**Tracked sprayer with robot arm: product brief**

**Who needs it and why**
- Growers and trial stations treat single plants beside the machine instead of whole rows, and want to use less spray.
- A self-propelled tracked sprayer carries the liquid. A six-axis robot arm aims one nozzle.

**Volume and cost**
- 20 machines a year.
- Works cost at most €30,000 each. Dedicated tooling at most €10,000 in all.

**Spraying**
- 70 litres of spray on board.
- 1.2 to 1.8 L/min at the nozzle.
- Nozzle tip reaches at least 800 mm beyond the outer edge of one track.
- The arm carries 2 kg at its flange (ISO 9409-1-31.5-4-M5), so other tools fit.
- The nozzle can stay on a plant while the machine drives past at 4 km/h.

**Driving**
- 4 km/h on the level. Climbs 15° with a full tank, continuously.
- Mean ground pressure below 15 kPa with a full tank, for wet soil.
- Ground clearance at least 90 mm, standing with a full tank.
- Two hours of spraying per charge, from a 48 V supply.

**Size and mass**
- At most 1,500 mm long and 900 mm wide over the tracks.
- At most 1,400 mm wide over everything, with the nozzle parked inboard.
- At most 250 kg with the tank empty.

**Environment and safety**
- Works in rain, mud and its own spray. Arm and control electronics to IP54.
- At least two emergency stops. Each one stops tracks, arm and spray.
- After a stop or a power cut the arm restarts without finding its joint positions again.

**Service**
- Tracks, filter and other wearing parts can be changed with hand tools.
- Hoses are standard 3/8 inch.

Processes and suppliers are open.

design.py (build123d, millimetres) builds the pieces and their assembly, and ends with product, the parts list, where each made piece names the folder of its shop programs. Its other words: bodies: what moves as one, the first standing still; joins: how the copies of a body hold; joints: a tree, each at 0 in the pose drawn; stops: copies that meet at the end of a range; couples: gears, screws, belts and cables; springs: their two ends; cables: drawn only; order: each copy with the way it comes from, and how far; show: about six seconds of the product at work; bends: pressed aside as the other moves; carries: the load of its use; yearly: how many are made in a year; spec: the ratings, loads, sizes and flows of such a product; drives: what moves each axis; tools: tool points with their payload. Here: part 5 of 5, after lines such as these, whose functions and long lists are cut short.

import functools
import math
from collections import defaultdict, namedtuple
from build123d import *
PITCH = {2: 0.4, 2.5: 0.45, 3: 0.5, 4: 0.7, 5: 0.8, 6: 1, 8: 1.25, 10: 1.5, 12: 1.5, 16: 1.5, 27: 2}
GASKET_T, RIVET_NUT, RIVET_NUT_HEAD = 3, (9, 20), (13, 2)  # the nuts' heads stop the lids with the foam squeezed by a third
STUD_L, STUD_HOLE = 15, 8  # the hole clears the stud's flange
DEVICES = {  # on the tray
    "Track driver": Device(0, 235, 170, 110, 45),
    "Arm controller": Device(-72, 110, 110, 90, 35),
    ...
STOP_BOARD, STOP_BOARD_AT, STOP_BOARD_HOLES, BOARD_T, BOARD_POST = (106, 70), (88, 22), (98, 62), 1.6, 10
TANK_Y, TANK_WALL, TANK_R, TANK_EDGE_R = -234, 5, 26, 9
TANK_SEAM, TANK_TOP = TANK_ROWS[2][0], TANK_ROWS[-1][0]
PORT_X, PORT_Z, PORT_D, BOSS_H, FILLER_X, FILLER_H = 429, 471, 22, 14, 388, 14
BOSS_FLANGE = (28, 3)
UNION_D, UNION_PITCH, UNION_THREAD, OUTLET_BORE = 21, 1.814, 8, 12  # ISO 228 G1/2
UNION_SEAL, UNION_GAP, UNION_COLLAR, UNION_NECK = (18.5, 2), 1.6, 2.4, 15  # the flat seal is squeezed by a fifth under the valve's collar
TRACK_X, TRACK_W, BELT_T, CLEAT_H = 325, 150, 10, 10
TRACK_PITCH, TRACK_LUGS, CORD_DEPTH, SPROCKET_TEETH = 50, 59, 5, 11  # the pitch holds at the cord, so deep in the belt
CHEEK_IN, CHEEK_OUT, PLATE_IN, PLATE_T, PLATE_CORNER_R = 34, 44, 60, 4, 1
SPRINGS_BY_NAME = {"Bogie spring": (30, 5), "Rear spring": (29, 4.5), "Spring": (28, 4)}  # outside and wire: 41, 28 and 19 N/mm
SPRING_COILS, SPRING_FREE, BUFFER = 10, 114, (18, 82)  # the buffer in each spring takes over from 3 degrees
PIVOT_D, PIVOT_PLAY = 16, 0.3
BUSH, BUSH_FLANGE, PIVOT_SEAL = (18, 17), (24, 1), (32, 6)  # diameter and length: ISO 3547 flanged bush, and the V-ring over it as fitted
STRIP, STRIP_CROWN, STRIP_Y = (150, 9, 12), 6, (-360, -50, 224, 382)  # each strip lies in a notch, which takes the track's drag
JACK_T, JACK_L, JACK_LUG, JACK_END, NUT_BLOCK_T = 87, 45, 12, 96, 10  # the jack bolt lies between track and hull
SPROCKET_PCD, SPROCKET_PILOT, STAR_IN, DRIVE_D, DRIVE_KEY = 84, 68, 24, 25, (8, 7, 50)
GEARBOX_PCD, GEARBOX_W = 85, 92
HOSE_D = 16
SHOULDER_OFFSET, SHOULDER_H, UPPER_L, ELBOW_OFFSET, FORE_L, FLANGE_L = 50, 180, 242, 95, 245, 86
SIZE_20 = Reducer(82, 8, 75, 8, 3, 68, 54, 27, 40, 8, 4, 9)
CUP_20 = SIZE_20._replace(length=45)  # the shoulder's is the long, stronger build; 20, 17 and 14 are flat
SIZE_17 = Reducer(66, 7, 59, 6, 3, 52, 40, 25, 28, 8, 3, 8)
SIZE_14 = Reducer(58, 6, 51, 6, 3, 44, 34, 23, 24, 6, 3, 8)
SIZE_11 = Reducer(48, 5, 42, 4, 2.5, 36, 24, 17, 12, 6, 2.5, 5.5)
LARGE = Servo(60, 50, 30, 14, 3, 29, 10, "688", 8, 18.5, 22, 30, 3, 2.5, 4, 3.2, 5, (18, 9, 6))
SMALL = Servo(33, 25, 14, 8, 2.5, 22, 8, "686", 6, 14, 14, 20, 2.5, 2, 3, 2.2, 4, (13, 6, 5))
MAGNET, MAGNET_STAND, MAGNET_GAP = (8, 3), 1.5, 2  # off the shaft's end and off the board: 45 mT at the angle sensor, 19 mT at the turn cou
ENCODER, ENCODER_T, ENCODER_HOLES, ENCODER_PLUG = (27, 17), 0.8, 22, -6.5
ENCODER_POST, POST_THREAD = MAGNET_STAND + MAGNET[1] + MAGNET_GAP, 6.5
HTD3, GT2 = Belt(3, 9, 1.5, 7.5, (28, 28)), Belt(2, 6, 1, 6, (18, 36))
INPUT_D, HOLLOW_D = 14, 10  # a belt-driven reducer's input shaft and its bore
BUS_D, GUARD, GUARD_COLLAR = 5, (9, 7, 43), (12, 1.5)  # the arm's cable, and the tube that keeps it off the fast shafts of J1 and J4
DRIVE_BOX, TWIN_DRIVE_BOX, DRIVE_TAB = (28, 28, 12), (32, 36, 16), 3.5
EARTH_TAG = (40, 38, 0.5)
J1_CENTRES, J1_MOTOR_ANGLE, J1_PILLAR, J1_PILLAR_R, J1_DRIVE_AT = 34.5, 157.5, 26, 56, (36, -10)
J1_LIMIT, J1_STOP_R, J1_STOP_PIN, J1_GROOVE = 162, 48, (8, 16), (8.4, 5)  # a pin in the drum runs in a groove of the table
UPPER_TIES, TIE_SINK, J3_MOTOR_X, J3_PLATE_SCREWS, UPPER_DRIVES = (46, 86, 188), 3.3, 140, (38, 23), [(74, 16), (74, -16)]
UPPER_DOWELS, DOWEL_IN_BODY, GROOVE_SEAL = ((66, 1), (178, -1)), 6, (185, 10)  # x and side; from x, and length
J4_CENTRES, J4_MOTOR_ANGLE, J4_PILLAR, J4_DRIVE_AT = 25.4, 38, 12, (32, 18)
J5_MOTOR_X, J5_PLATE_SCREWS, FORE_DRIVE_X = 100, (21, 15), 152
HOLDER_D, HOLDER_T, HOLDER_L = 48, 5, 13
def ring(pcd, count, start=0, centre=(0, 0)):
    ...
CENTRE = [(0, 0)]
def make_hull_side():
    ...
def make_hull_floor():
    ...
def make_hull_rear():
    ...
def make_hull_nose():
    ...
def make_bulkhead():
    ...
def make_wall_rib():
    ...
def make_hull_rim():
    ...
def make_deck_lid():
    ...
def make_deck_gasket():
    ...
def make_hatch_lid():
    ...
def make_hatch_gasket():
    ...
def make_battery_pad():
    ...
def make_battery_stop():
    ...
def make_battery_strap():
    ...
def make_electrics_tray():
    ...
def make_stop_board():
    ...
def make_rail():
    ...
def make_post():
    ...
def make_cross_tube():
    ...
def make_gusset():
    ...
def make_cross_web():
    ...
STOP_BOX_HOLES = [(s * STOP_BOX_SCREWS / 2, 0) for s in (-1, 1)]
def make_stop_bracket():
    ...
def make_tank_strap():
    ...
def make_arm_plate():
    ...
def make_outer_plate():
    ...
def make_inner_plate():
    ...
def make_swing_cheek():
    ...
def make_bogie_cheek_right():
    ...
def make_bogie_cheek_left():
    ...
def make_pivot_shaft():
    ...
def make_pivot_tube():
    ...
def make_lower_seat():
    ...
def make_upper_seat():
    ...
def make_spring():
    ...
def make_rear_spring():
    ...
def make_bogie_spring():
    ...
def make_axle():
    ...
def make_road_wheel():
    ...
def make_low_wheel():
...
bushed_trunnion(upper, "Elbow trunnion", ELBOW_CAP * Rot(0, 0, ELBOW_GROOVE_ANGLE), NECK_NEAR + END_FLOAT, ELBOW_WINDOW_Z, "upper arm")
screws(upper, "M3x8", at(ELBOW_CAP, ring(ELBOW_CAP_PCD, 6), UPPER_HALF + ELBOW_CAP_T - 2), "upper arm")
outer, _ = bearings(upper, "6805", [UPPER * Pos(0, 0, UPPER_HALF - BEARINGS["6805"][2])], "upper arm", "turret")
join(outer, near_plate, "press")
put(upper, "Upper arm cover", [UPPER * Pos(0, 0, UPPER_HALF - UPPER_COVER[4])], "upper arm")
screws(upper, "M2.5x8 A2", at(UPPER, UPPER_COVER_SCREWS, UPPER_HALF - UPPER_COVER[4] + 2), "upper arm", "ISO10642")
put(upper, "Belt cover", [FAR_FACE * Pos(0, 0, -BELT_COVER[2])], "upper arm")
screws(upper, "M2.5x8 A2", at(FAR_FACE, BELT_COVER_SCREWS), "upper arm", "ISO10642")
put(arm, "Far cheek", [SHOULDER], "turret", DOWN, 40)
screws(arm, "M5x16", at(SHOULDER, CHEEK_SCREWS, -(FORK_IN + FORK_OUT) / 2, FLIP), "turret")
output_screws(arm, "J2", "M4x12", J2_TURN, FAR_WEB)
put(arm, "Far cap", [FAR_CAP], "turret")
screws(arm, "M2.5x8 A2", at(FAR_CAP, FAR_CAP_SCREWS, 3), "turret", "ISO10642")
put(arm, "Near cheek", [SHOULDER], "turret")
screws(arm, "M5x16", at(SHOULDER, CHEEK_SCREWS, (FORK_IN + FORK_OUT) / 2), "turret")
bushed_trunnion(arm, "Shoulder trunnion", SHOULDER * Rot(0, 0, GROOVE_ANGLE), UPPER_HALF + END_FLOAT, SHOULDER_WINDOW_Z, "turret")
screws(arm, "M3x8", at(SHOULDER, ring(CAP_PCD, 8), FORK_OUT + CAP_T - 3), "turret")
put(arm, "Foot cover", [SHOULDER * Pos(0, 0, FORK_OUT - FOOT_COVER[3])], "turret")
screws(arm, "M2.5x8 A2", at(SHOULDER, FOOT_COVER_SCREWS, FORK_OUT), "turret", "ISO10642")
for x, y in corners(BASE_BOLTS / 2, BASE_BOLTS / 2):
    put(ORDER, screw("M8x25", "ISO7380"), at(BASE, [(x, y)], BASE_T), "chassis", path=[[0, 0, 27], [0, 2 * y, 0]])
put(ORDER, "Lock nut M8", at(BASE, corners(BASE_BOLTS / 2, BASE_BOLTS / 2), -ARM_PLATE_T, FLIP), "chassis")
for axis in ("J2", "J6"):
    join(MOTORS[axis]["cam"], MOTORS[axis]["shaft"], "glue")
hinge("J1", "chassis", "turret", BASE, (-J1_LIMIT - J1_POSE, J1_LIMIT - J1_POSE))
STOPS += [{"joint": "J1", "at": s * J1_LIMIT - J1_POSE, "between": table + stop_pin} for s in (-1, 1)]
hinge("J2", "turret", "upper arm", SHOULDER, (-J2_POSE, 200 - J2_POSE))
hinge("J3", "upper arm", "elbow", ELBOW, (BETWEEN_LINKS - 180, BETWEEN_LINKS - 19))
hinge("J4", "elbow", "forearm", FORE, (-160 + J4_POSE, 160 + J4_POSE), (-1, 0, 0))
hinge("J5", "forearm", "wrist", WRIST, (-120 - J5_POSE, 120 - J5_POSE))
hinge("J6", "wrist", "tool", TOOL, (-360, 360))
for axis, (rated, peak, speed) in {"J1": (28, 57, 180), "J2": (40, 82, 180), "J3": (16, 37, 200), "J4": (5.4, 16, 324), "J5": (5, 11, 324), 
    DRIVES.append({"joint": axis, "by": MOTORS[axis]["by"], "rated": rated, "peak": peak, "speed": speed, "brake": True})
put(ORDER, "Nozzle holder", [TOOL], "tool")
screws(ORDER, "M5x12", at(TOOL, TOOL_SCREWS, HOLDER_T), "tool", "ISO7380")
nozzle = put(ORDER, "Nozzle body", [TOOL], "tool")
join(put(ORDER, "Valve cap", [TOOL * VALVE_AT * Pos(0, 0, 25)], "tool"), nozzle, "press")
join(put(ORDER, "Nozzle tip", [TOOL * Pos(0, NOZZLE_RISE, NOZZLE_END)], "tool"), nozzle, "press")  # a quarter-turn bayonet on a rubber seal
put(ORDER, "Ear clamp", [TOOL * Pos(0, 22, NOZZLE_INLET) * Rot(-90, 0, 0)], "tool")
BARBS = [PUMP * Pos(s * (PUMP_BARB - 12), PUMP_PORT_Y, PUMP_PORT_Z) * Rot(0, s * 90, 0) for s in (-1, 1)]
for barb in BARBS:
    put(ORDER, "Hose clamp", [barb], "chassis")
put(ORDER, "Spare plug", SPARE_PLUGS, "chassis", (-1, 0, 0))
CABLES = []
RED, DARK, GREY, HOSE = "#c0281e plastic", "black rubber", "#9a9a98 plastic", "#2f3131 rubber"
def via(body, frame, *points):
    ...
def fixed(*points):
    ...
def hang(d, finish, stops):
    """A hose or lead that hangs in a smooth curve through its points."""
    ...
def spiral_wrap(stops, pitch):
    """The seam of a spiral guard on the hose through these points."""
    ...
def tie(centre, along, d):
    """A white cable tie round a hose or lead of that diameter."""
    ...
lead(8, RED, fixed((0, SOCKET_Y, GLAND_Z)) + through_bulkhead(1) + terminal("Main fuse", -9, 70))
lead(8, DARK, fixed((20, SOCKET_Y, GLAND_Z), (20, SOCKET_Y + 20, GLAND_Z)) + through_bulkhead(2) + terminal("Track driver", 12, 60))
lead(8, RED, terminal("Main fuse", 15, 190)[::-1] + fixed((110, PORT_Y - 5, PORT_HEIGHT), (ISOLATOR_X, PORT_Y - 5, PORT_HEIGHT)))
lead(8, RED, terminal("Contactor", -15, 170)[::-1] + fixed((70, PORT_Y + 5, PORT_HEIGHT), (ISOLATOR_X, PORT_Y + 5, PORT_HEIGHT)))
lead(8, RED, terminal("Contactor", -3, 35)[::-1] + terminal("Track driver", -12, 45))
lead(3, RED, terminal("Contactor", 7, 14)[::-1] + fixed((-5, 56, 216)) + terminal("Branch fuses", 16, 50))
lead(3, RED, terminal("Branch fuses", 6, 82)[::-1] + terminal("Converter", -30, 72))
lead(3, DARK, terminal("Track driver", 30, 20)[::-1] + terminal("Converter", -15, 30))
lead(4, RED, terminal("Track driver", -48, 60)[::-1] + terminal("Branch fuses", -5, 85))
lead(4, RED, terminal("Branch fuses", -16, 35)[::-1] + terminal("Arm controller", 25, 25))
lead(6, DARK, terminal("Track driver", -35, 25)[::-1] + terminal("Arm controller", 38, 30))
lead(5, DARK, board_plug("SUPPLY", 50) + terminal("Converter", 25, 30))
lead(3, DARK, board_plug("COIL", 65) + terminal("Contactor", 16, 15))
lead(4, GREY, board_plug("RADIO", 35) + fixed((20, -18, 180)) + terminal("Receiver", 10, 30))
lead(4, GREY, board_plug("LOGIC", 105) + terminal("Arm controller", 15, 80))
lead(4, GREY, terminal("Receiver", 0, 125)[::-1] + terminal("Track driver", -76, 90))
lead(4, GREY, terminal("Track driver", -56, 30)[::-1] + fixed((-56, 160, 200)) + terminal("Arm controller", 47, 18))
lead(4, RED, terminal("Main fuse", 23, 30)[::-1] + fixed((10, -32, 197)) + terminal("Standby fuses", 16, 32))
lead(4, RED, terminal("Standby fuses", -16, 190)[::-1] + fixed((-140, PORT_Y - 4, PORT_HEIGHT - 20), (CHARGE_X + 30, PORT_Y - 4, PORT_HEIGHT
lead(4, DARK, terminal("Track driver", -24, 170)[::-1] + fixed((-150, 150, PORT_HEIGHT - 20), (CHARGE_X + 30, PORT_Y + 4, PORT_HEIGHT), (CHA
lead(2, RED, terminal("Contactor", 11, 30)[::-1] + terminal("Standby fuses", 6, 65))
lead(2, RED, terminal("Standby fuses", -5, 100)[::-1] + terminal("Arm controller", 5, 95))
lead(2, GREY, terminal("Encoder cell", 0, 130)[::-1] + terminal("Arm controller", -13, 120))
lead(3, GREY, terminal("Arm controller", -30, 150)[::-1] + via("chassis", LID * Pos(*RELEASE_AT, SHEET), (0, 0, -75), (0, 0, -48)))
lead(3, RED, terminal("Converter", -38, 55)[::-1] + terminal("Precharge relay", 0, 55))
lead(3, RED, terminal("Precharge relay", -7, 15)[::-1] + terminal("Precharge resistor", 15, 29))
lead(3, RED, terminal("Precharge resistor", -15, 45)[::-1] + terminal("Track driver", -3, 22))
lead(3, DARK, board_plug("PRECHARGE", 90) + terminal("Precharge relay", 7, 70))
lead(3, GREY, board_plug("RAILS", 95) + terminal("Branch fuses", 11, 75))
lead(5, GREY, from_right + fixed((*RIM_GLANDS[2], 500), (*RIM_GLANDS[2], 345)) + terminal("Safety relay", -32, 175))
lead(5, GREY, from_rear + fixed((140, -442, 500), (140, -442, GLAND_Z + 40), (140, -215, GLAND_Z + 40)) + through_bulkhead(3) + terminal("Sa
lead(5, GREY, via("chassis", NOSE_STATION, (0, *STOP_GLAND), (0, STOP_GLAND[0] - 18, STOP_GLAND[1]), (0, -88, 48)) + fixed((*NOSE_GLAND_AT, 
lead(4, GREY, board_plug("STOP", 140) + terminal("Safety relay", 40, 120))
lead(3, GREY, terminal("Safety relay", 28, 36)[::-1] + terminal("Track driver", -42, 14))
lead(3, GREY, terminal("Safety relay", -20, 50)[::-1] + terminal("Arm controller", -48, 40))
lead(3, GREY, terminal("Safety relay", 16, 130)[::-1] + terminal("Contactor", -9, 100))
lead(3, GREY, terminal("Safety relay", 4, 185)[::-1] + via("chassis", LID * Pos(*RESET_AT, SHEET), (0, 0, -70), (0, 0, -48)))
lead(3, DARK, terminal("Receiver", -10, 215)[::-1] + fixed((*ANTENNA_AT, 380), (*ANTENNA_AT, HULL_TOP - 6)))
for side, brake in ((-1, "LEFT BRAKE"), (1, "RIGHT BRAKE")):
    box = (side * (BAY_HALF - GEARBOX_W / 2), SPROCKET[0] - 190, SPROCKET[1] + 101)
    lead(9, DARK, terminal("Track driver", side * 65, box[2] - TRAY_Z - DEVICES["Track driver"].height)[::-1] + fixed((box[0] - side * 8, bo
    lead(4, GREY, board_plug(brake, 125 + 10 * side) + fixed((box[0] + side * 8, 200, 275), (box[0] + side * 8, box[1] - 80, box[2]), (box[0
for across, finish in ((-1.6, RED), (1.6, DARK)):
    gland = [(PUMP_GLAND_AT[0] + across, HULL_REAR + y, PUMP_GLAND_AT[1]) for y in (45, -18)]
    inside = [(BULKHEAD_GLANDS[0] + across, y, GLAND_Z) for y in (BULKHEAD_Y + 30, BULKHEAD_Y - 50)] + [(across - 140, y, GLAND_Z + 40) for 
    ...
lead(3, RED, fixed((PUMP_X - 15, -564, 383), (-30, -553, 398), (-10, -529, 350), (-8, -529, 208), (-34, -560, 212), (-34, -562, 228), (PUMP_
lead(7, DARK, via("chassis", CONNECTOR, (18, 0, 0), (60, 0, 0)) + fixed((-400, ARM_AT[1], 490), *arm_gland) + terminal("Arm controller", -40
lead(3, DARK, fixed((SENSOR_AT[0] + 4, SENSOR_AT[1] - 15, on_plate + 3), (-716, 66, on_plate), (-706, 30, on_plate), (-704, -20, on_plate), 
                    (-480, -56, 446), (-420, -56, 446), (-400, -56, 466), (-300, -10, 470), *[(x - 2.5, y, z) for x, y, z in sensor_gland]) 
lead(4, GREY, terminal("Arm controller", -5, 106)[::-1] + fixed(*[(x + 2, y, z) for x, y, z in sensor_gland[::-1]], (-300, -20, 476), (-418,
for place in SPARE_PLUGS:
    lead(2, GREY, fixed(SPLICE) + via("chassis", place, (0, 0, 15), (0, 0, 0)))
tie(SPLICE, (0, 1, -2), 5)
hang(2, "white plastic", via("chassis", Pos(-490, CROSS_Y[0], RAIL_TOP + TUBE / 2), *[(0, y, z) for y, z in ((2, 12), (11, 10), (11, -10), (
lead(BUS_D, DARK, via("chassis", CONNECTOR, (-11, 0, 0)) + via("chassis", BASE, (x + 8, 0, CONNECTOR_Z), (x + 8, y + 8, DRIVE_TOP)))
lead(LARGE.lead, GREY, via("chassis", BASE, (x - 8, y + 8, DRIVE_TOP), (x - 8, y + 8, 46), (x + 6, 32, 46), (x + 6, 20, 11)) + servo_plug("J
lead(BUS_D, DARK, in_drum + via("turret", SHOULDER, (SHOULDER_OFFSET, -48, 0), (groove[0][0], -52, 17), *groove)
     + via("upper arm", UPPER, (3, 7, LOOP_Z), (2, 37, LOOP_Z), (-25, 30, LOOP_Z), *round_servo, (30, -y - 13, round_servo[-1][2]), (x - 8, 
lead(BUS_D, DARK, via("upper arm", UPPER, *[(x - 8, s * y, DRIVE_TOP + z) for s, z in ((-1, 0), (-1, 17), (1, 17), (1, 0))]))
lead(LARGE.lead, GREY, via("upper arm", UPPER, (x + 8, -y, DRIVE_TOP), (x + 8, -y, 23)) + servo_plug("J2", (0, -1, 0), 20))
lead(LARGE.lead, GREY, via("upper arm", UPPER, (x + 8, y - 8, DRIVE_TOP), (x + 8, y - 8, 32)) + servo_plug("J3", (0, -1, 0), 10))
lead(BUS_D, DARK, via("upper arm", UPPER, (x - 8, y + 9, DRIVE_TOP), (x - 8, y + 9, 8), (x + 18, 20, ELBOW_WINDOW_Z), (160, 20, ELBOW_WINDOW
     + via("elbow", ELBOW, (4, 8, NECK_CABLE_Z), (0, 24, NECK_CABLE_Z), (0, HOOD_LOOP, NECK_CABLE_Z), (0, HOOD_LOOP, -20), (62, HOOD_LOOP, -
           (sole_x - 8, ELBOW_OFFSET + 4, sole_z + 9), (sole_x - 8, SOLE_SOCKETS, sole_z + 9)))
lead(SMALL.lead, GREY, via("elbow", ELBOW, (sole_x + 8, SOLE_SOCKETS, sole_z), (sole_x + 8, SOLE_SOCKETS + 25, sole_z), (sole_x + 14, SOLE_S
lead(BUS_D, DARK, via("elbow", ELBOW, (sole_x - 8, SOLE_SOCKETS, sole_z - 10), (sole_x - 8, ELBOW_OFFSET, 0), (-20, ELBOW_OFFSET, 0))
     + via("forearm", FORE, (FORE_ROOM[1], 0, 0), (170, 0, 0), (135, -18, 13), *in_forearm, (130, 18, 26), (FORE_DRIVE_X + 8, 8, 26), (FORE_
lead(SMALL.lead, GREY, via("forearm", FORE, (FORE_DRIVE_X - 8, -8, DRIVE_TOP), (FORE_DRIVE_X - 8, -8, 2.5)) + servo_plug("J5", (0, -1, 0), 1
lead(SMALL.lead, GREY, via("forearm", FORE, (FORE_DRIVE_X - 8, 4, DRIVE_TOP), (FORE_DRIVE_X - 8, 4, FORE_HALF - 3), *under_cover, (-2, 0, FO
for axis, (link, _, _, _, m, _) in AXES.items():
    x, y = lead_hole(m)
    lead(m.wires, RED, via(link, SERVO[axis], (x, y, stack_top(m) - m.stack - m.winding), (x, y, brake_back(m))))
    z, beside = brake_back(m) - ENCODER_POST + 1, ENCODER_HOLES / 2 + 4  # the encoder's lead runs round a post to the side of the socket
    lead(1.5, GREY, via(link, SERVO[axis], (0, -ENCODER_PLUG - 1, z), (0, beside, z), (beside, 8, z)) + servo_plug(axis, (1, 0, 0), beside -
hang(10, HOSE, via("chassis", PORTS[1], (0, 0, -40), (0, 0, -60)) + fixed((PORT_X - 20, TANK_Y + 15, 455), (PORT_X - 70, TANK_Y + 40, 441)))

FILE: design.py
suction = via("chassis", PORTS[1] * FILTER_BARB, (0, 0, 20), (0, 0, 36)) + fixed((431, -426, 502), (431, -461, 494), (428, -504, 468), (401, -560, 430), (346, -590, 398), (219, -597, 385)) + via("chassis", BARBS[1], (0, 0, 35), (0, 0, 10), (0, 0, -10))
hang(HOSE_D, HOSE, suction)
spiral_wrap(suction[1:5], 10)
free_end = via("tool", TOOL * Pos(0, 0, NOZZLE_INLET), (10, 77, -122), (3, 81, -58), (1, 73, -28), (0, 53, -7), (0, 27, 0), (0, 18, 0))
delivery = via("chassis", BARBS[0], (0, 0, -10), (0, 0, 10), (0, 0, 35)) + fixed(
    (-175, -575, 372), (-225, -559, 406), (-243, -531, 436), (-243, -498, 460), (-235, -465, 489), (-215, -435, 524), (-204, -411, 644), (-208, -412, 700), (-218, -396, 761), (-252, -345, 832), (-280, -317, 866), (-314, -295, 895), (-376, -255, 929),
    (-456, -251, 945), (-495, -226, 915), (-506, -209, 857), (-490, -212, 791), (-451, -220, 757), (-412, -223, 773), (-391, -206, 825), (-404, -166, 897), (-442, -112, 955)) + via("elbow", WORLD, (-499, -44, 1008)) + free_end
hang(HOSE_D, HOSE, delivery)
spiral_wrap(free_end[1:-1], 10)
hang(2, DARK, fixed(*[(x, y, 648) for x, y in ((-227, -379), (-203, -379), (-194, -411), (-206, -421), (-227, -403), (-227, -381))]))  # the tie that holds the hose to the post
for hose, k in ((delivery, 9), (delivery, 13), (suction, 7)):
    tie(hose[k][1], hose[k + 1][1] - hose[k - 1][1], HOSE_D)


# ================================================================ pieces
STEEL, ALU, SHAFT_STEEL = "mild steel S235", "aluminium 6061-T6", "steel C45"
BLACK, WHITE, BRIGHT = "black paint", "#f1ece8 paint", "aluminium"


def made(material, finish, *names):
    PIECES.update({name: {"folder": name.lower().replace(" ", "_"), "material": material, "finish": finish} for name in names})


def bought(name, what, finish, material, grams, threads=()):
    PIECES[name] = {"bought": what, "finish": finish, "material": material, "grams": grams, **({"threads": list(threads)} if threads else {})}


def thread(male, d, start, end, points=CENTRE, pitch=None):
    return [{"male": male, "d": d, "pitch": pitch or PITCH[d], "from": [x, y, start], "to": [x, y, end]} for x, y in points]


made(STEEL, BLACK, "Hull floor", "Hull rear", "Hull nose", "Bulkhead", "Hull rim", "Battery strap", "Battery stop", "Rail", "Post", "Gusset", "Arm plate", "Outer plate", "Inner plate",
     "Wall rib", "Cross web", "Stop bracket", "Tank strap", "Frame spacer", "Stop post", "Tie tube")
made("structural steel S355", BLACK, "Hull side", "Cross tube")
made(STEEL, "#b98a4e zinc steel", "Axle washer")
made(SHAFT_STEEL, "zinc steel", "Axle", "Roller axle", "Drive shaft", "Tension block", "Nut block")
made("stainless steel 303", "steel", "Pivot shaft", "Large servo shaft", "Small servo shaft")
made("spring steel", "blackened steel", *SPRINGS_BY_NAME)
made("foam", "black rubber", "Deck gasket", "Hatch gasket", "Battery pad")  # closed-cell EPDM, adhesive on one side
made("aluminium 5052-H32", BRIGHT, "Electrics tray", "J1 motor plate", "J3 motor plate", "J4 motor plate", "J5 motor plate")
made("aluminium 5052-H32", BLACK, "Deck lid", "Hatch lid")
made(ALU, BLACK, "Pivot tube", "Swing cheek", "Bogie cheek left", "Bogie cheek right", "Lower seat", "Upper seat", "Road wheel", "Low wheel", "Idler wheel", "Idler carrier", "Roller", "Bearing housing", "Sprocket hub", "Sprocket star", "Sprocket rim", "Nozzle holder")
made(ALU, "chrome", "Base drum")
made(ALU, BRIGHT, "Base flange", "Connector panel", "Turntable", "Shoulder trunnion", "Wrist trunnion", "Wrist nose", "Tool flange", "J2 adapter", "J6 adapter", "J1 pillar", "J4 pillar", "Guard tube", "Magnet holder",
     "Large servo housing", "Small servo housing", "Large servo shield", "Small servo shield")
made(ALU, WHITE, "Near cheek", "Far cheek", "Upper arm body", "Upper arm far plate", "Upper arm near plate", "Elbow trunnion", "Elbow bracket", "Forearm body", "Wrist body")
made("PA12", "#f6f4f2 plastic", "Foot cover", "Far cap", "Upper arm cover", "Belt cover", "Elbow hood", "Forearm near cover", "Forearm far cover", "Wrist cover")
made("HDPE", "#d9a262 plastic", "Tank")
made("FR4", "green plastic", "Encoder board", "Stop board")

for name, standard in {"Lock nut M5": "ISO7040 M5", "Lock nut M6": "ISO7040 M6", "Lock nut M8": "ISO7040 M8", "Clinch nut M4": "CLINCH M4",
                       "Washer M8": "ISO7089 M8", "Washer M10": "ISO7089 M10", "Dowel 4x16": "ISO2338 4x16", "Dowel 5x10": "ISO2338 5x10", "Dowel 8x16": "ISO2338 8x16", "Encoder magnet": "MAGNET {}x{}".format(*MAGNET)}.items():
    PIECES[name] = {"bought": standard}
bought("Large washer M8", "washer ISO 7093 8.4 x 24 x 2", "blackened steel", "steel", 6)
bought("Large washer M6", "washer ISO 7093 6.4 x 18 x 1.6", "zinc steel", "steel", 3)
bought("Large washer M10", "washer ISO 7093 10.5 x 30 x 2.5", "#b98a4e zinc steel", "steel", 12)
bought("Spring buffer", f"polyurethane spring rod {BUFFER[0]} x {BUFFER[1]}, 95 Shore A", "black rubber", "TPU", 25)
bought("Pivot bush", f"flanged bush ISO 3547, {PIVOT_D} x {BUSH[0]} x {BUSH[1]}, PTFE lining on a bronze back, self-lubricating", "bronze", "bronze", 9)
bought("Pivot seal", "V-ring seal VA-25", "black rubber", "rubber NBR", 2)
bought("Wear strip", f"clip-on wear strip of UHMW-PE for a {PLATE_T} mm edge, {STRIP[0]} long", "black plastic", "HDPE", 12)
bought("Rivet nut", "closed-end rivet nut M6 with a seal under its head", "steel", "stainless steel 304", 6, thread(False, 6, RIVET_NUT_HEAD[1], 2 - RIVET_NUT[1]))
bought("Weld stud", f"weld stud ISO 13918 PT M6 x {STUD_L}", "steel", "steel", 3, thread(True, 6, 1, STUD_L))
bought("Table grommet", f"split sealing grommet for a {TABLE_HOLE} mm hole and a {BUS_D} mm cable", "black rubber", "TPE", 1)
bought("Groove seal", f"split sealing insert 8 x 8 x {GROOVE_SEAL[1]} for a {BUS_D} mm cable", "black rubber", "TPE", 0.5)
bought("Breather drain", "one-way drain plug M5, IP66", "steel", "stainless steel 304", 2, thread(True, 5, 0, -3))
bought("Cable bush", f"split sealing grommet for an {CABLE_WINDOW} mm hole and a {BUS_D} mm cable", "black rubber", "TPE", 0.1)
bought("Trunnion liner", f"cable grommet for a {TRUNNION_BORE} mm hole", "black rubber", "TPE", 0.7)
bought("Wrist bush", f"cable grommet for a {WRIST_BORE} mm hole", "black rubber", "TPE", 0.8)
bought("Key", "parallel key DIN 6885 A {} x {} x {}".format(*DRIVE_KEY), "steel", "steel", 21)
bought("Seal sleeve", "hardened and ground inner ring IR 25 x 30 x 17", "steel", "steel", 28)
bought("Shaft seal", "radial shaft seal 30 x 47 x 7", "black rubber", "rubber NBR", 14)
bought("V-ring", "face seal ring 126 x 134 x 3.4", "black rubber", "rubber NBR", 6)
bought("Blanking plug", "blanking plug for a 32 mm hole", "#d8d6d6 rubber", "TPE", 4)
bought("Track", f"rubber track {TRACK_W} wide, {TRACK_LUGS} inner drive lugs at pitch {TRACK_PITCH}, aramid cord {CORD_DEPTH} from the inner face", "#262422 rubber", "rubber", 7500)
GEARMOTOR = "brushless servo motor 48 V 1000 W 3000 rpm, geared 20:1 at a right angle, with encoder and 12 V spring brake with hand release"
for name in ("Gearmotor left", "Gearmotor right"):
    bought(name, GEARMOTOR, "#4a6fa5 paint", "aluminium", 7900, thread(False, 8, WALL_IN, WALL_IN - 16, ring(GEARBOX_PCD, 4, 45)))
bought("Gearbox output", GEARMOTOR, "steel", "steel", 1100)
bought("Battery", "lithium battery pack 48 V 45 Ah with protection board and thermistor, IP65", "#1b1f22 plastic", "ABS", 15000)
bought("Track driver", "dual brushless motor controller 48 V 2 x 60 A peak, CAN, safe torque off", "aluminium", "aluminium", 900)
bought("Arm controller", "six-axis motion controller 48 V 6 W, CAN, with 10 A bus output and separate logic supply", "dark grey paint", "aluminium", 350)
bought("Converter", "DC/DC converter 48 V to 12 V 20 A", "aluminium", "aluminium", 300)
bought("Receiver", "radio receiver 2.4 GHz 12 V with CAN and fail-safe output", "black plastic", "ABS", 30)
bought("Contactor", "DC contactor 48 V 100 A with mirror contact, coil 12 V 0.3 A", "black plastic", "PBT-GF30", 260)
bought("Safety relay", "safety relay 12 V 2 W, two channels with cross-short detection, monitored reset, three force-guided contacts 6 A", "#e8c21e plastic", "PA6", 190)
bought("Precharge relay", "DC relay 60 V 10 A, coil 12 V 0.15 A", "black plastic", "PBT-GF30", 40)
bought("Precharge resistor", "aluminium-clad wirewound resistor 22 ohm for pulses of 150 J", "aluminium", "aluminium", 35)
bought("Main fuse", "fuse holder with 80 A 58 V fuse", "#c0281e plastic", "PBT-GF30", 50)
bought("Branch fuses", "fuse holder with two 58 V blade fuses of 10 A", "black plastic", "PBT-GF30", 30)
bought("Standby fuses", "fuse holder with two 58 V blade fuses, 15 A and 2 A", "black plastic", "PBT-GF30", 30)
bought("Encoder cell", "encoder backup battery box with a 3.6 V 2.6 Ah primary cell, diode and fuse", "black plastic", "ABS", 35)
bought("Pump switch", "toggle switch 12 V 15 A, M12, with sealing boot", "#d8d6d6 rubber", "PA6", 18, thread(True, 12, 0, -12))
bought("Stop button", "emergency stop station IP66 with cable gland, latching, two normally closed contacts 6 A", "#c0281e plastic", "PA6", 190, thread(False, 4, 0, 10, STOP_BOX_HOLES))
bought("Release button", "push button 22 mm IP67, momentary, 48 V 1 A", "black plastic", "PA6", 40, thread(True, 22, 0, -20, pitch=1.5))
bought("Reset button", "push button 22 mm IP67, momentary, blue, 48 V 1 A", "#2a5caa plastic", "PA6", 40, thread(True, 22, 0, -20, pitch=1.5))
bought("Charge socket", "charging socket 22 mm, two poles 60 V 15 A, keyed, with IP67 cap", "black plastic", "PA6", 35, thread(True, 22, 0, -20, pitch=1.5))
bought("Isolator", "battery isolator switch 22 mm, 48 V 100 A", "black plastic", "PA6", 90, thread(True, 22, 0, -20, pitch=1.5))
bought("Switch nut", "ring nut M22 x 1.5", "black plastic", "PA6", 4, thread(False, 22, 0, 6, pitch=1.5))
for d in (12, 16):
    bought(f"Gland M{d}", f"cable gland M{d} x 1.5 IP68", "black plastic", "PA6", d // 2, thread(True, d, 0, -9))
    bought(f"Lock nut M{d}", f"gland lock nut M{d} x 1.5", "black plastic", "PA6", 2, thread(False, d, 0, 4))
bought("Board post", "hexagon spacer M3 x 10, male and female", "brass", "brass", 2, thread(True, 3, 0, -5) + thread(False, 3, BOARD_POST, BOARD_POST - 7))
bought("Antenna", "whip antenna 2.4 GHz, M12 panel mount", "black plastic", "ABS", 20, thread(True, 12, 0, -10))
bought("Vent plug", "pressure vent M12 x 1.5", "black plastic", "PA6", 5, thread(True, 12, 0, -9))
bought("Drum vent", "pressure vent M12 x 1.5, short", "steel", "stainless steel 304", 9, thread(True, 12, 0, -6))
bought("Earth tag", "earthing point tag {} x {} x {}, bare round its hole".format(*EARTH_TAG), "white paint", "aluminium", 2)
bought("Position sensor", "satellite antenna with M8 stud", "black plastic", "ABS", 50, thread(True, 8, 0, -17))
bought("Arm connector", "circular connector M16, 7 poles 16 A, keyed, with its plug", "steel", "brass", 40, thread(True, 16, 0, -11))
bought("Servo drive", "servo drive 48 V 5 A, 12 A peak, CAN, brake output, safe torque off, separate logic supply", "dark grey paint", "aluminium", 22)
bought("Twin servo drive", "two-axis servo drive 48 V 2 x 3 A, 6 A peak, CAN, brake outputs, safe torque off, separate logic supply", "dark grey paint", "aluminium", 36)
for size, m, torque, watts, grams in (("Large", LARGE, 0.54, 190, (105, 45, 130, 8)), ("Small", SMALL, 0.063, 60, (17, 6, 32, 5))):
    motor, brake = f"frameless servo motor {m.stator_d} x {m.stack}, 48 V {watts} W, {torque} N m", f"spring-applied brake {m.d} x {m.brake}, 48 V 4 W, {1.5 * torque:.1f} N m"
    bought(f"{size} stator", motor, "copper", "steel", grams[0])
    bought(f"{size} rotor", motor, "steel", "steel", grams[1])
    bought(f"{size} brake", brake, "blackened steel", "steel", grams[2], thread(False, 2, brake_back(m) - ENCODER_POST, brake_back(m) - ENCODER_POST + POST_THREAD, [(s * ENCODER_HOLES / 2, 0) for s in (-1, 1)]))
    bought(f"{size} brake disc", brake, "steel", "steel", grams[3])
    PIECES[f"{size} wave washer"] = {"bought": f"wave spring washer for bearing {m.bearing}, 15 N", "finish": "steel", "material": "spring steel", "grams": 0.1 if m is LARGE else 0.06, "flexible": True}
    kind, belt = ("HTD 3M", HTD3) if m is LARGE else ("GT2", GT2)
    bought(f"{size} servo pulley", f"timing pulley {kind}, {belt.teeth[0]} teeth, two flanges, D bore {m.shaft}", BRIGHT, "aluminium", 15 if m is LARGE else 2)
    bought(f"{size} reducer pulley", f"timing pulley {kind}, {belt.teeth[1]} teeth, no flanges, D bore {INPUT_D}", BRIGHT, "aluminium", 11 if m is LARGE else 5)
for axis, (_, _, size, ratio, _, belt) in AXES.items():
    build, grams = {SIZE_20: ("20 flat", 660), CUP_20: ("20 cup", 980), SIZE_17: ("17 flat", 400), SIZE_14: ("14 flat", 270), SIZE_11: ("11 cup", 130)}[size]
    unit = f"strain wave reducer size {build}, {ratio}:1, sealed, with crossed-roller output bearing, for {axis}"
    bought(f"{axis} reducer housing", unit, "steel", "steel", round(0.6 * grams))
    bought(f"{axis} flexspline", unit, "steel", "steel", round(0.3 * grams), thread(False, size.out_screw, size.length, size.length - size.out_depth, output_holes(size)))
    bought(f"{axis} wave generator", unit, "steel", "steel", round(0.1 * grams))
for axis, belt in {"J1": "HTD 153-3M-9", "J3": "HTD 288-3M-9", "J4": "GT2 106-6", "J5": "GT2 254-6"}.items():
    bought(f"{axis} belt", f"toothed belt {belt}", "black rubber", "rubber", 4)
bought("Pump", "diaphragm pump 12 V 8 A, 7.9 L/min, pressure switch 6.9 bar, 3/8 inch barbs", "#2c2e2d plastic", "PP", 2300, thread(False, 4, PUMP_LID, PUMP_LID - 14, PUMP_SCREWS))
bought("Hose clamp", "worm drive hose clamp 12 to 20", "steel", "stainless steel 304", 9)
bought("Ear clamp", "ear hose clamp 15 to 18", "blackened steel", "stainless steel 304", 3)
bought("Spare plug", "circular plug GX16, 4 poles", "chrome", "zinc", 18)
bought("Nozzle body", "spray nozzle body with shut-off and anti-drip valve, 3/8 inch barb, stainless M10 stud", "black plastic", "PP", 55, thread(True, 10, HOLDER_L, HOLDER_L - 12))
bought("Valve cap", "cap of the nozzle body's valve", "#d8261c plastic", "PA6", 1)
bought("Nozzle tip", "air induction spray tip 03 with bayonet cap", "#5f9be0 plastic", "acetal", 9)
bought("Filler cap", "vented filler cap M27 x 2", "black plastic", "PP", 30, thread(True, 27, 0, -14))
bought("Tank boss", "spin-weld tank fitting M16 x 1.5", "#d9a262 plastic", "HDPE", 5, thread(False, 16, BOSS_H, -TANK_WALL))
bought("Drain plug", "drain plug M16 x 1.5 with its seal", "#e6dccb plastic", "PP", 6, thread(True, 16, 0, -18))
bought("Outlet boss", "spin-weld tank fitting with a male G1/2 thread", "#d9a262 plastic", "HDPE", 5, thread(True, UNION_D, BOSS_FLANGE[1], BOSS_H, pitch=UNION_PITCH))
bought("Union seal", f"flat seal {OUTLET_BORE} x {UNION_SEAL[0]} x {UNION_SEAL[1]} for a G1/2 union", "black rubber", "rubber EPDM", 0.4)
FILTER_VALVE = "filter ball valve with 50 mesh screen, captive G1/2 union nut, a tail for the dip tube and a 3/8 inch barb"
bought("Suction strainer", FILTER_VALVE, "#e6dccb plastic", "PP", 40)
bought("Union nut", FILTER_VALVE, "#e6dccb plastic", "PP", 4, thread(False, UNION_D, -UNION_THREAD, UNION_GAP + UNION_COLLAR, pitch=UNION_PITCH))

def placed(piece, shape):
    return [place * shape for place in PLACES[piece]]


if __name__ == "__main__":
    assembly = Compound(children=[
        *placed("Hull floor", make_hull_floor()),  # Hull floor
        *placed("Hull rear", make_hull_rear()),  # Hull rear
        *placed("Hull nose", make_hull_nose()),  # Hull nose
        *placed("Hull side", make_hull_side()),  # Hull side
        *placed("Bulkhead", make_bulkhead()),  # Bulkhead
        *placed("Battery stop", make_battery_stop()),  # Battery stop
        *placed("Hull rim", make_hull_rim()),  # Hull rim
        *placed("Wall rib", make_wall_rib()),  # Wall rib
        *placed("Rail", make_rail()),  # Rail
        *placed("Cross tube", make_cross_tube()),  # Cross tube
        *placed("Post", make_post()),  # Post
        *placed("Gusset", make_gusset()),  # Gusset
        *placed("Cross web", make_cross_web()),  # Cross web
        *placed("Stop bracket", make_stop_bracket()),  # Stop bracket
        *placed("Tank strap", make_tank_strap()),  # Tank strap
        *placed("Electrics tray", make_electrics_tray()),  # Electrics tray
        *placed("Stop board", make_stop_board()),  # Stop board
        *placed("Inner plate", make_inner_plate()),  # Inner plate
        *placed("Pivot shaft", make_pivot_shaft()),  # Pivot shaft
        *placed("Stop post", make_stop_post()),  # Stop post
        *placed("Tie tube", make_tie_tube()),  # Tie tube
        *placed("Pivot tube", make_pivot_tube()),  # Pivot tube
        *placed("Bogie cheek right", make_bogie_cheek_right()),  # Bogie cheek right
        *placed("Swing cheek", make_swing_cheek()),  # Swing cheek
        *placed("Axle", make_axle()),  # Axle
        *placed("Lower seat", make_lower_seat()),  # Lower seat
        *placed("Bogie cheek left", make_bogie_cheek_left()),  # Bogie cheek left
        *placed("Spring", make_spring()),  # Spring
        *placed("Rear spring", make_rear_spring()),  # Rear spring
        *placed("Bogie spring", make_bogie_spring()),  # Bogie spring
        *placed("Upper seat", make_upper_seat()),  # Upper seat
        *placed("Tension block", make_tension_block()),  # Tension block
        *placed("Nut block", make_nut_block()),  # Nut block
        *placed("Idler carrier", make_idler_carrier()),  # Idler carrier
        *placed("Outer plate", make_outer_plate()),  # Outer plate
        *placed("Road wheel", make_road_wheel()),  # Road wheel
        *placed("Low wheel", make_low_wheel()),  # Low wheel
        *placed("Idler wheel", make_idler_wheel()),  # Idler wheel
        *placed("Axle washer", make_axle_washer()),  # Axle washer
        *placed("Frame spacer", make_frame_spacer()),  # Frame spacer
        *placed("Roller axle", make_roller_axle()),  # Roller axle
        *placed("Roller", make_roller()),  # Roller
        *placed("Bearing housing", make_bearing_housing()),  # Bearing housing
        *placed("Drive shaft", make_drive_shaft()),  # Drive shaft
        *placed("Sprocket hub", make_sprocket_hub()),  # Sprocket hub
        *placed("Sprocket star", make_sprocket_star()),  # Sprocket star
        *placed("Sprocket rim", make_sprocket_rim()),  # Sprocket rim
        *placed("Battery strap", make_battery_strap()),  # Battery strap
        *placed("Battery pad", make_battery_pad()),  # Battery pad
        *placed("Deck gasket", make_deck_gasket()),  # Deck gasket
        *placed("Hatch gasket", make_hatch_gasket()),  # Hatch gasket
        *placed("Deck lid", make_deck_lid()),  # Deck lid
        *placed("Hatch lid", make_hatch_lid()),  # Hatch lid
        *placed("Arm plate", make_arm_plate()),  # Arm plate
        *placed("Tank", make_tank()),  # Tank
        *placed("Base drum", make_base_drum()),  # Base drum
        *placed("J1 pillar", make_j1_pillar()),  # J1 pillar
        *placed("Guard tube", make_guard_tube()),  # Guard tube
        *placed("Large servo housing", make_large_servo_housing()),  # Large servo housing
        *placed("Large servo shaft", make_large_servo_shaft()),  # Large servo shaft
        *placed("Large servo shield", make_large_servo_shield()),  # Large servo shield
        *placed("Magnet holder", make_magnet_holder()),  # Magnet holder
        *placed("Encoder board", make_encoder_board()),  # Encoder board
        *placed("J1 motor plate", make_j1_motor_plate()),  # J1 motor plate
        *placed("Connector panel", make_connector_panel()),  # Connector panel
        *placed("Base flange", make_base_flange()),  # Base flange
        *placed("Turntable", make_turntable()),  # Turntable
        *placed("Wrist body", make_wrist_body()),  # Wrist body
        *placed("Wrist cover", make_wrist_cover()),  # Wrist cover
        *placed("Upper arm body", make_upper_arm_body()),  # Upper arm body
        *placed("Elbow bracket", make_elbow_bracket()),  # Elbow bracket
        *placed("J4 pillar", make_j4_pillar()),  # J4 pillar
        *placed("Small servo housing", make_small_servo_housing()),  # Small servo housing
        *placed("Small servo shaft", make_small_servo_shaft()),  # Small servo shaft
        *placed("Small servo shield", make_small_servo_shield()),  # Small servo shield
        *placed("J4 motor plate", make_j4_motor_plate()),  # J4 motor plate
        *placed("Forearm body", make_forearm_body()),  # Forearm body
        *placed("Wrist trunnion", make_wrist_trunnion()),  # Wrist trunnion
        *placed("J5 motor plate", make_j5_motor_plate()),  # J5 motor plate
        *placed("J6 adapter", make_j6_adapter()),  # J6 adapter
        *placed("Wrist nose", make_wrist_nose()),  # Wrist nose
        *placed("Tool flange", make_tool_flange()),  # Tool flange
        *placed("Forearm near cover", make_forearm_near_cover()),  # Forearm near cover
        *placed("Forearm far cover", make_forearm_far_cover()),  # Forearm far cover
        *placed("Elbow hood", make_elbow_hood()),  # Elbow hood
        *placed("J3 motor plate", make_j3_motor_plate()),  # J3 motor plate
        *placed("Upper arm far plate", make_upper_arm_far_plate()),  # Upper arm far plate
        *placed("J2 adapter", make_j2_adapter()),  # J2 adapter
        *placed("Upper arm near plate", make_upper_arm_near_plate()),  # Upper arm near plate
        *placed("Elbow trunnion", make_elbow_trunnion()),  # Elbow trunnion
        *placed("Upper arm cover", make_upper_arm_cover()),  # Upper arm cover
        *placed("Belt cover", make_belt_cover()),  # Belt cover
        *placed("Far cheek", make_far_cheek()),  # Far cheek
        *placed("Far cap", make_far_cap()),  # Far cap
        *placed("Near cheek", make_near_cheek()),  # Near cheek
        *placed("Shoulder trunnion", make_shoulder_trunnion()),  # Shoulder trunnion
        *placed("Foot cover", make_foot_cover()),  # Foot cover
        *placed("Nozzle holder", make_nozzle_holder()),  # Nozzle holder
        *placed("Weld stud", make_weld_stud()),  # Weld stud
        *placed("Clinch nut M4", make_clinch_nut()),  # Clinch nut M4
        *placed("Track driver", make_device(DEVICES["Track driver"])),  # Track driver
        *placed("Arm controller", make_device(DEVICES["Arm controller"])),  # Arm controller
        *placed("Converter", make_device(DEVICES["Converter"])),  # Converter
        *placed("Receiver", make_device(DEVICES["Receiver"])),  # Receiver
        *placed("Contactor", make_device(DEVICES["Contactor"])),  # Contactor
        *placed("Main fuse", make_device(DEVICES["Main fuse"])),  # Main fuse
        *placed("Branch fuses", make_device(DEVICES["Branch fuses"])),  # Branch fuses
        *placed("Standby fuses", make_device(DEVICES["Standby fuses"])),  # Standby fuses
        *placed("Encoder cell", make_device(DEVICES["Encoder cell"])),  # Encoder cell
        *placed("Safety relay", make_device(DEVICES["Safety relay"])),  # Safety relay
        *placed("Precharge relay", make_device(DEVICES["Precharge relay"])),  # Precharge relay
        *placed("Precharge resistor", make_device(DEVICES["Precharge resistor"])),  # Precharge resistor
        *placed("Board post", make_board_post()),  # Board post
        *placed("Large washer M6", make_ring(6.4, 18, 1.6)),  # Large washer M6
        *placed("Lock nut M6", make_lock_nut(10, 5.2, 7, 6)),  # Lock nut M6
        *placed("Large washer M8", make_ring(8.4, 24, 2)),  # Large washer M8
        *placed("Bearing 6001 outer ring", make_bearing_ring("6001", inner=False)),  # Bearing 6001 outer ring
        *placed("Bearing 6001 inner ring", make_bearing_ring("6001", inner=True)),  # Bearing 6001 inner ring
        *placed("Washer M8", make_ring(8.4, 16, 1.6)),  # Washer M8
        *placed("Bearing 6002 outer ring", make_bearing_ring("6002", inner=False)),  # Bearing 6002 outer ring
        *placed("Bearing 6002 inner ring", make_bearing_ring("6002", inner=True)),  # Bearing 6002 inner ring
        *placed("Washer M10", make_ring(10.5, 20, 2)),  # Washer M10
        *placed("Large washer M10", make_ring(10.5, 30, 2.5)),  # Large washer M10
        *placed("Pivot bush", make_pivot_bush()),  # Pivot bush
        *placed("Pivot seal", make_pivot_seal()),  # Pivot seal
        *placed("Wear strip", make_wear_strip()),  # Wear strip
        *placed("Spring buffer", make_pin(*BUFFER)),  # Spring buffer
        *placed("Gearmotor left", make_gearmotor(-1)),  # Gearmotor left
        *placed("Gearbox output", make_gearbox_output()),  # Gearbox output
        *placed("Shaft seal", make_ring(SEAL_SLEEVE[0], SHAFT_SEAL[0] + 0.2, SHAFT_SEAL[1])),  # Shaft seal
        *placed("Seal sleeve", make_ring(DRIVE_D, *SEAL_SLEEVE, 0.3)),  # Seal sleeve
        *placed("Bearing 6005 outer ring", make_bearing_ring("6005", inner=False)),  # Bearing 6005 outer ring
        *placed("Bearing 6005 inner ring", make_bearing_ring("6005", inner=True)),  # Bearing 6005 inner ring
        *placed("Key", make_key()),  # Key
        *placed("Track", make_track()),  # Track
        *placed("Gearmotor right", make_gearmotor(1)),  # Gearmotor right
        *placed("Gland M16", make_gland(16, 10)),  # Gland M16
        *placed("Lock nut M16", make_nut(22, 4, 16)),  # Lock nut M16
        *placed("Gland M12", make_gland(12, 7)),  # Gland M12
        *placed("Lock nut M12", make_nut(17, 4, 12)),  # Lock nut M12
        *placed("Stop button", make_stop_button()),  # Stop button
        *placed("Switch nut", make_nut(28, 6, 22)),  # Switch nut
        *placed("Isolator", make_panel_switch(30)),  # Isolator
        *placed("Charge socket", make_charge_socket()),  # Charge socket
        *placed("Release button", make_panel_switch(22)),  # Release button
        *placed("Reset button", make_panel_switch(22)),  # Reset button
        *placed("Pump switch", make_pump_switch()),  # Pump switch
        *placed("Pump", make_pump()),  # Pump
        *placed("Lock nut M5", make_lock_nut(8, 4.7, 6.2, 5)),  # Lock nut M5
        *placed("Battery", make_battery()),  # Battery
        *placed("Rivet nut", make_rivet_nut()),  # Rivet nut
        *placed("Antenna", make_antenna()),  # Antenna
        *placed("Vent plug", make_plug(12, 9, 15, 12, 3)),  # Vent plug
        *placed("Lock nut M8", make_lock_nut(13, 6.8, 9.2, 8)),  # Lock nut M8
        *placed("Position sensor", make_sensor()),  # Position sensor
        *placed("Tank boss", make_tank_boss()),  # Tank boss
        *placed("Drain plug", make_plug(16, 18, 17, 7)),  # Drain plug
        *placed("Outlet boss", make_outlet_boss()),  # Outlet boss
        *placed("Union seal", make_ring(OUTLET_BORE, *UNION_SEAL)),  # Union seal
        *placed("Suction strainer", make_strainer()),  # Suction strainer
        *placed("Union nut", make_union_nut()),  # Union nut
        *placed("Filler cap", make_filler_cap()),  # Filler cap
        *placed("Ear clamp", make_ear_clamp()),  # Ear clamp
        *placed("J1 reducer housing", make_reducer_housing(SIZE_20, belted=True)),  # J1 reducer housing
        *placed("J1 flexspline", make_reducer_output(SIZE_20, hollow=True)),  # J1 flexspline
        *placed("J1 wave generator", make_wave_generator(SIZE_20, INPUT_REACH["J1"], hollow=True)),  # J1 wave generator
        *placed("Large reducer pulley", make_pulley(HTD3, HTD3.teeth[1], INPUT_D, flanged=False)),  # Large reducer pulley
        *placed("Bearing 688 outer ring", make_bearing_ring("688", inner=False)),  # Bearing 688 outer ring
        *placed("Bearing 688 inner ring", make_bearing_ring("688", inner=True)),  # Bearing 688 inner ring
        *placed("Large stator", make_stator(LARGE)),  # Large stator
        *placed("Large rotor", make_rotor(LARGE)),  # Large rotor
        *placed("Large brake", make_brake(LARGE)),  # Large brake
        *placed("Large wave washer", make_wave_washer(LARGE)),  # Large wave washer
        *placed("Large brake disc", make_brake_disc(LARGE)),  # Large brake disc
        *placed("Encoder magnet", make_pin(*MAGNET)),  # Encoder magnet
        *placed("Large servo pulley", make_pulley(HTD3, HTD3.teeth[0], LARGE.shaft, flanged=True)),  # Large servo pulley
        *placed("J1 belt", make_belt(HTD3, J1_CENTRES)),  # J1 belt
        *placed("Arm connector", make_arm_connector()),  # Arm connector
        *placed("Earth tag", make_earth_tag()),  # Earth tag
        *placed("Drum vent", make_plug(12, 6, 14, 2, 3)),  # Drum vent
        *placed("Servo drive", make_servo_drive(DRIVE_BOX)),  # Servo drive
        *placed("V-ring", make_ring(*V_RING)),  # V-ring
        *placed("Table grommet", make_table_grommet()),  # Table grommet
        *placed("Groove seal", make_groove_seal()),  # Groove seal
        *placed("Breather drain", make_plug(5, 3, 8, 2, 1.5)),  # Breather drain
        *placed("Dowel 8x16", make_pin(*J1_STOP_PIN)),  # Dowel 8x16
        *placed("Dowel 4x16", make_pin(4, 16)),  # Dowel 4x16
        *placed("Bearing 6803 outer ring", make_bearing_ring("6803", inner=False)),  # Bearing 6803 outer ring
        *placed("Bearing 6803 inner ring", make_bearing_ring("6803", inner=True)),  # Bearing 6803 inner ring
        *placed("J4 reducer housing", make_reducer_housing(SIZE_14, belted=True)),  # J4 reducer housing
        *placed("J4 flexspline", make_reducer_output(SIZE_14, hollow=True)),  # J4 flexspline
        *placed("J4 wave generator", make_wave_generator(SIZE_14, INPUT_REACH["J4"], hollow=True)),  # J4 wave generator
        *placed("Small reducer pulley", make_pulley(GT2, GT2.teeth[1], INPUT_D, flanged=False)),  # Small reducer pulley
        *placed("Bearing 686 outer ring", make_bearing_ring("686", inner=False)),  # Bearing 686 outer ring
        *placed("Bearing 686 inner ring", make_bearing_ring("686", inner=True)),  # Bearing 686 inner ring
        *placed("Small stator", make_stator(SMALL)),  # Small stator
        *placed("Small rotor", make_rotor(SMALL)),  # Small rotor
        *placed("Small brake", make_brake(SMALL)),  # Small brake
        *placed("Small wave washer", make_wave_washer(SMALL)),  # Small wave washer
        *placed("Small brake disc", make_brake_disc(SMALL)),  # Small brake disc
        *placed("Small servo pulley", make_pulley(GT2, GT2.teeth[0], SMALL.shaft, flanged=True)),  # Small servo pulley
        *placed("J4 belt", make_belt(GT2, J4_CENTRES)),  # J4 belt
        *placed("Blanking plug", make_blanking_plug()),  # Blanking plug
        *placed("J5 reducer housing", make_reducer_housing(SIZE_11, belted=True)),  # J5 reducer housing
        *placed("J5 flexspline", make_reducer_output(SIZE_11, hollow=False)),  # J5 flexspline
        *placed("J5 wave generator", make_wave_generator(SIZE_11, INPUT_REACH["J5"], hollow=False)),  # J5 wave generator
        *placed("Wrist bush", make_ring(11, WRIST_BORE + 0.3, 15)),  # Wrist bush
        *placed("J5 belt", make_belt(GT2, J5_MOTOR_X)),  # J5 belt
        *placed("Twin servo drive", make_servo_drive(TWIN_DRIVE_BOX)),  # Twin servo drive
        *placed("J6 reducer housing", make_reducer_housing(SIZE_11, belted=False)),  # J6 reducer housing
        *placed("J6 flexspline", make_reducer_output(SIZE_11, hollow=False)),  # J6 flexspline
        *placed("J6 wave generator", make_wave_generator(SIZE_11, servo=SMALL)),  # J6 wave generator
        *placed("Dowel 5x10", make_pin(5, 10)),  # Dowel 5x10
        *placed("J3 reducer housing", make_reducer_housing(SIZE_17, belted=True)),  # J3 reducer housing
        *placed("J3 flexspline", make_reducer_output(SIZE_17, hollow=False)),  # J3 flexspline
        *placed("J3 wave generator", make_wave_generator(SIZE_17, INPUT_REACH["J3"], hollow=False)),  # J3 wave generator
        *placed("J3 belt", make_belt(HTD3, UPPER_L - J3_MOTOR_X)),  # J3 belt
        *placed("Bearing 6805 outer ring", make_bearing_ring("6805", inner=False)),  # Bearing 6805 outer ring
        *placed("Bearing 6805 inner ring", make_bearing_ring("6805", inner=True)),  # Bearing 6805 inner ring
        *placed("J2 reducer housing", make_reducer_housing(CUP_20, belted=False)),  # J2 reducer housing
        *placed("J2 flexspline", make_reducer_output(CUP_20, hollow=False)),  # J2 flexspline
        *placed("J2 wave generator", make_wave_generator(CUP_20, servo=LARGE)),  # J2 wave generator

        *placed("Cable bush", make_ring(GRIP_D, CABLE_WINDOW + 0.5, 2.5)),  # Cable bush
        *placed("Trunnion liner", make_ring(19, TRUNNION_BORE + 0.3, 7)),  # Trunnion liner
        *placed("Nozzle body", make_nozzle_body()),  # Nozzle body
        *placed("Valve cap", make_valve_cap()),  # Valve cap
        *placed("Nozzle tip", make_nozzle_tip()),  # Nozzle tip
        *placed("Hose clamp", make_hose_clamp()),  # Hose clamp
        *placed("Spare plug", make_spare_plug()),  # Spare plug
        *placed("Cap screw M4x8", make_screw("ISO4762", 4, 8)),  # Cap screw M4x8
        *placed("Cap screw M3x6", make_screw("ISO4762", 3, 6)),  # Cap screw M3x6
        *placed("Cap screw M8x20", make_screw("ISO4762", 8, 20)),  # Cap screw M8x20
        *placed("Cap screw M6x16", make_screw("ISO4762", 6, 16)),  # Cap screw M6x16
        *placed("Cap screw M8x16", make_screw("ISO4762", 8, 16)),  # Cap screw M8x16
        *placed("Hexagon bolt M8x45", make_screw("ISO4017", 8, JACK_L)),  # Hexagon bolt M8x45
        *placed("Button screw M8x16", make_screw("ISO7380", 8, 16)),  # Button screw M8x16
        *placed("Cap screw M8x45", make_screw("ISO4762", 8, 45)),  # Cap screw M8x45
        *placed("Cap screw M8x140", make_screw("ISO4762", 8, 140)),  # Cap screw M8x140
        *placed("Cap screw M8x150", make_screw("ISO4762", 8, 150)),  # Cap screw M8x150
        *placed("Cap screw M4x10", make_screw("ISO4762", 4, 10)),  # Cap screw M4x10
        *placed("Cap screw M10x20", make_screw("ISO4762", 10, 20)),  # Cap screw M10x20
        *placed("Cap screw M8x25", make_screw("ISO4762", 8, 25)),  # Cap screw M8x25
        *placed("Cap screw M5x25", make_screw("ISO4762", 5, 25)),  # Cap screw M5x25
        *placed("Button screw M6x12", make_screw("ISO7380", 6, 12)),  # Button screw M6x12
        *placed("Button screw M8x40", make_screw("ISO7380", 8, 40)),  # Button screw M8x40
        *placed("Cap screw M3x18", make_screw("ISO4762", 3, 18)),  # Cap screw M3x18
        *placed("Cap screw M2.5x20", make_screw("ISO4762", 2.5, 20)),  # Cap screw M2.5x20
        *placed("Cap screw M2x6", make_screw("ISO4762", 2, 6)),  # Cap screw M2x6
        *placed("Cap screw M3x10", make_screw("ISO4762", 3, 10)),  # Cap screw M3x10
        *placed("Cap screw M5x40", make_screw("ISO4762", 5, 40)),  # Cap screw M5x40
        *placed("Button screw M3x10 A2", make_screw("ISO7380", 3, 10)),  # Button screw M3x10 A2
        *placed("Button screw M5x6", make_screw("ISO7380", 5, 6)),  # Button screw M5x6
        *placed("Button screw M4x12 A2", make_screw("ISO7380", 4, 12)),  # Button screw M4x12 A2
        *placed("Button screw M3x6 A2", make_screw("ISO7380", 3, 6)),  # Button screw M3x6 A2
        *placed("Countersunk screw M2.5x8 A2", make_screw("ISO10642", 2.5, 8)),  # Countersunk screw M2.5x8 A2
        *placed("Cap screw M2.5x10 A2", make_screw("ISO4762", 2.5, 10)),  # Cap screw M2.5x10 A2
        *placed("Button screw M3x6", make_screw("ISO7380", 3, 6)),  # Button screw M3x6
        *placed("Cap screw M5x8", make_screw("ISO4762", 5, 8)),  # Cap screw M5x8
        *placed("Cap screw M4x14", make_screw("ISO4762", 4, 14)),  # Cap screw M4x14
        *placed("Countersunk screw M2.5x8", make_screw("ISO10642", 2.5, 8)),  # Countersunk screw M2.5x8
        *placed("Cap screw M3x12", make_screw("ISO4762", 3, 12)),  # Cap screw M3x12
        *placed("Cap screw M2x20", make_screw("ISO4762", 2, 20)),  # Cap screw M2x20
        *placed("Cap screw M2.5x8", make_screw("ISO4762", 2.5, 8)),  # Cap screw M2.5x8
        *placed("Cap screw M3x28", make_screw("ISO4762", 3, 28)),  # Cap screw M3x28
        *placed("Cap screw M2.5x10", make_screw("ISO4762", 2.5, 10)),  # Cap screw M2.5x10
        *placed("Cap screw M3x8", make_screw("ISO4762", 3, 8)),  # Cap screw M3x8
        *placed("Cap screw M4x12", make_screw("ISO4762", 4, 12)),  # Cap screw M4x12
        *placed("Cap screw M4x80", make_screw("ISO4762", 4, 80)),  # Cap screw M4x80
        *placed("Cap screw M5x16", make_screw("ISO4762", 5, 16)),  # Cap screw M5x16
        *placed("Button screw M8x25", make_screw("ISO7380", 8, 25)),  # Button screw M8x25
        *placed("Button screw M5x12", make_screw("ISO7380", 5, 12)),  # Button screw M5x12
    ])

product = {
    "name": "Tracked sprayer with robot arm",
    "yearly": 20,
    "pieces": PIECES,
    "bodies": dict(BODIES),
    "joins": JOINS,
    "joints": JOINTS,
    "stops": STOPS,
    "couples": COUPLES,
    "springs": SPRINGS,
    "bends": BENDS,
    "drives": DRIVES,
    "cables": CABLES,
    "order": ORDER,
    "tools": [{"on": "Tool flange-1", "at": point(TOOL, 0, 0, 0), "payload_kg": 2}],
    "show": [
        {"move": {"J2": 55, "J3": -20, "J5": -25, "left track": 180, "right track": 180}, "seconds": 1.5},
        {"move": {"J1": 50, "J2": 95, "J3": -50, "J4": 35, "J5": 20, "J6": 30, "left track": 360, "right track": 360}, "seconds": 1.5},
        {"move": {"J1": -25, "J2": 105, "J3": -40, "J4": -25, "J5": 30, "J6": -30, "left track": 540, "right track": 540}, "seconds": 1.8},
        {"move": {"J1": 0, "J2": 0, "J3": 0, "J4": 0, "J5": 0, "J6": 0, "left track": 720, "right track": 720}, "seconds": 1.7},
    ],
    "spec": {
        "grams": 190000, "size": [None, 1350, None], "volts": 48, "ip": 54,  # IP54 is the dry bay's and the arm's; the open bay drains, and its battery is IP65
        "mates": [["Tool flange-1", "PCD 31.5"]],
        "flows": [
            {"of": "water", "bar": 0.03, "in": point(TANK, FILLER_X, 0, TANK_TOP - 20), "out": point(PORTS[1] * FILTER_BARB, 0, 0, 32), "bore": 6},
            {"of": "water", "bar": 6.9, "in": point(BARBS[1], 0, 0, 10), "out": point(BARBS[0], 0, 0, 10), "bore": 6},
            {"of": "water", "bar": 6.9, "in": point(TOOL, 0, 34, NOZZLE_INLET), "out": point(TOOL, 0, NOZZLE_RISE, NOZZLE_TIP - 1), "bore": 1.5},
        ],
    },
    "carries": [{"on": ["Tank-1"], "newtons": 690}],  # 70 litres of spray
}
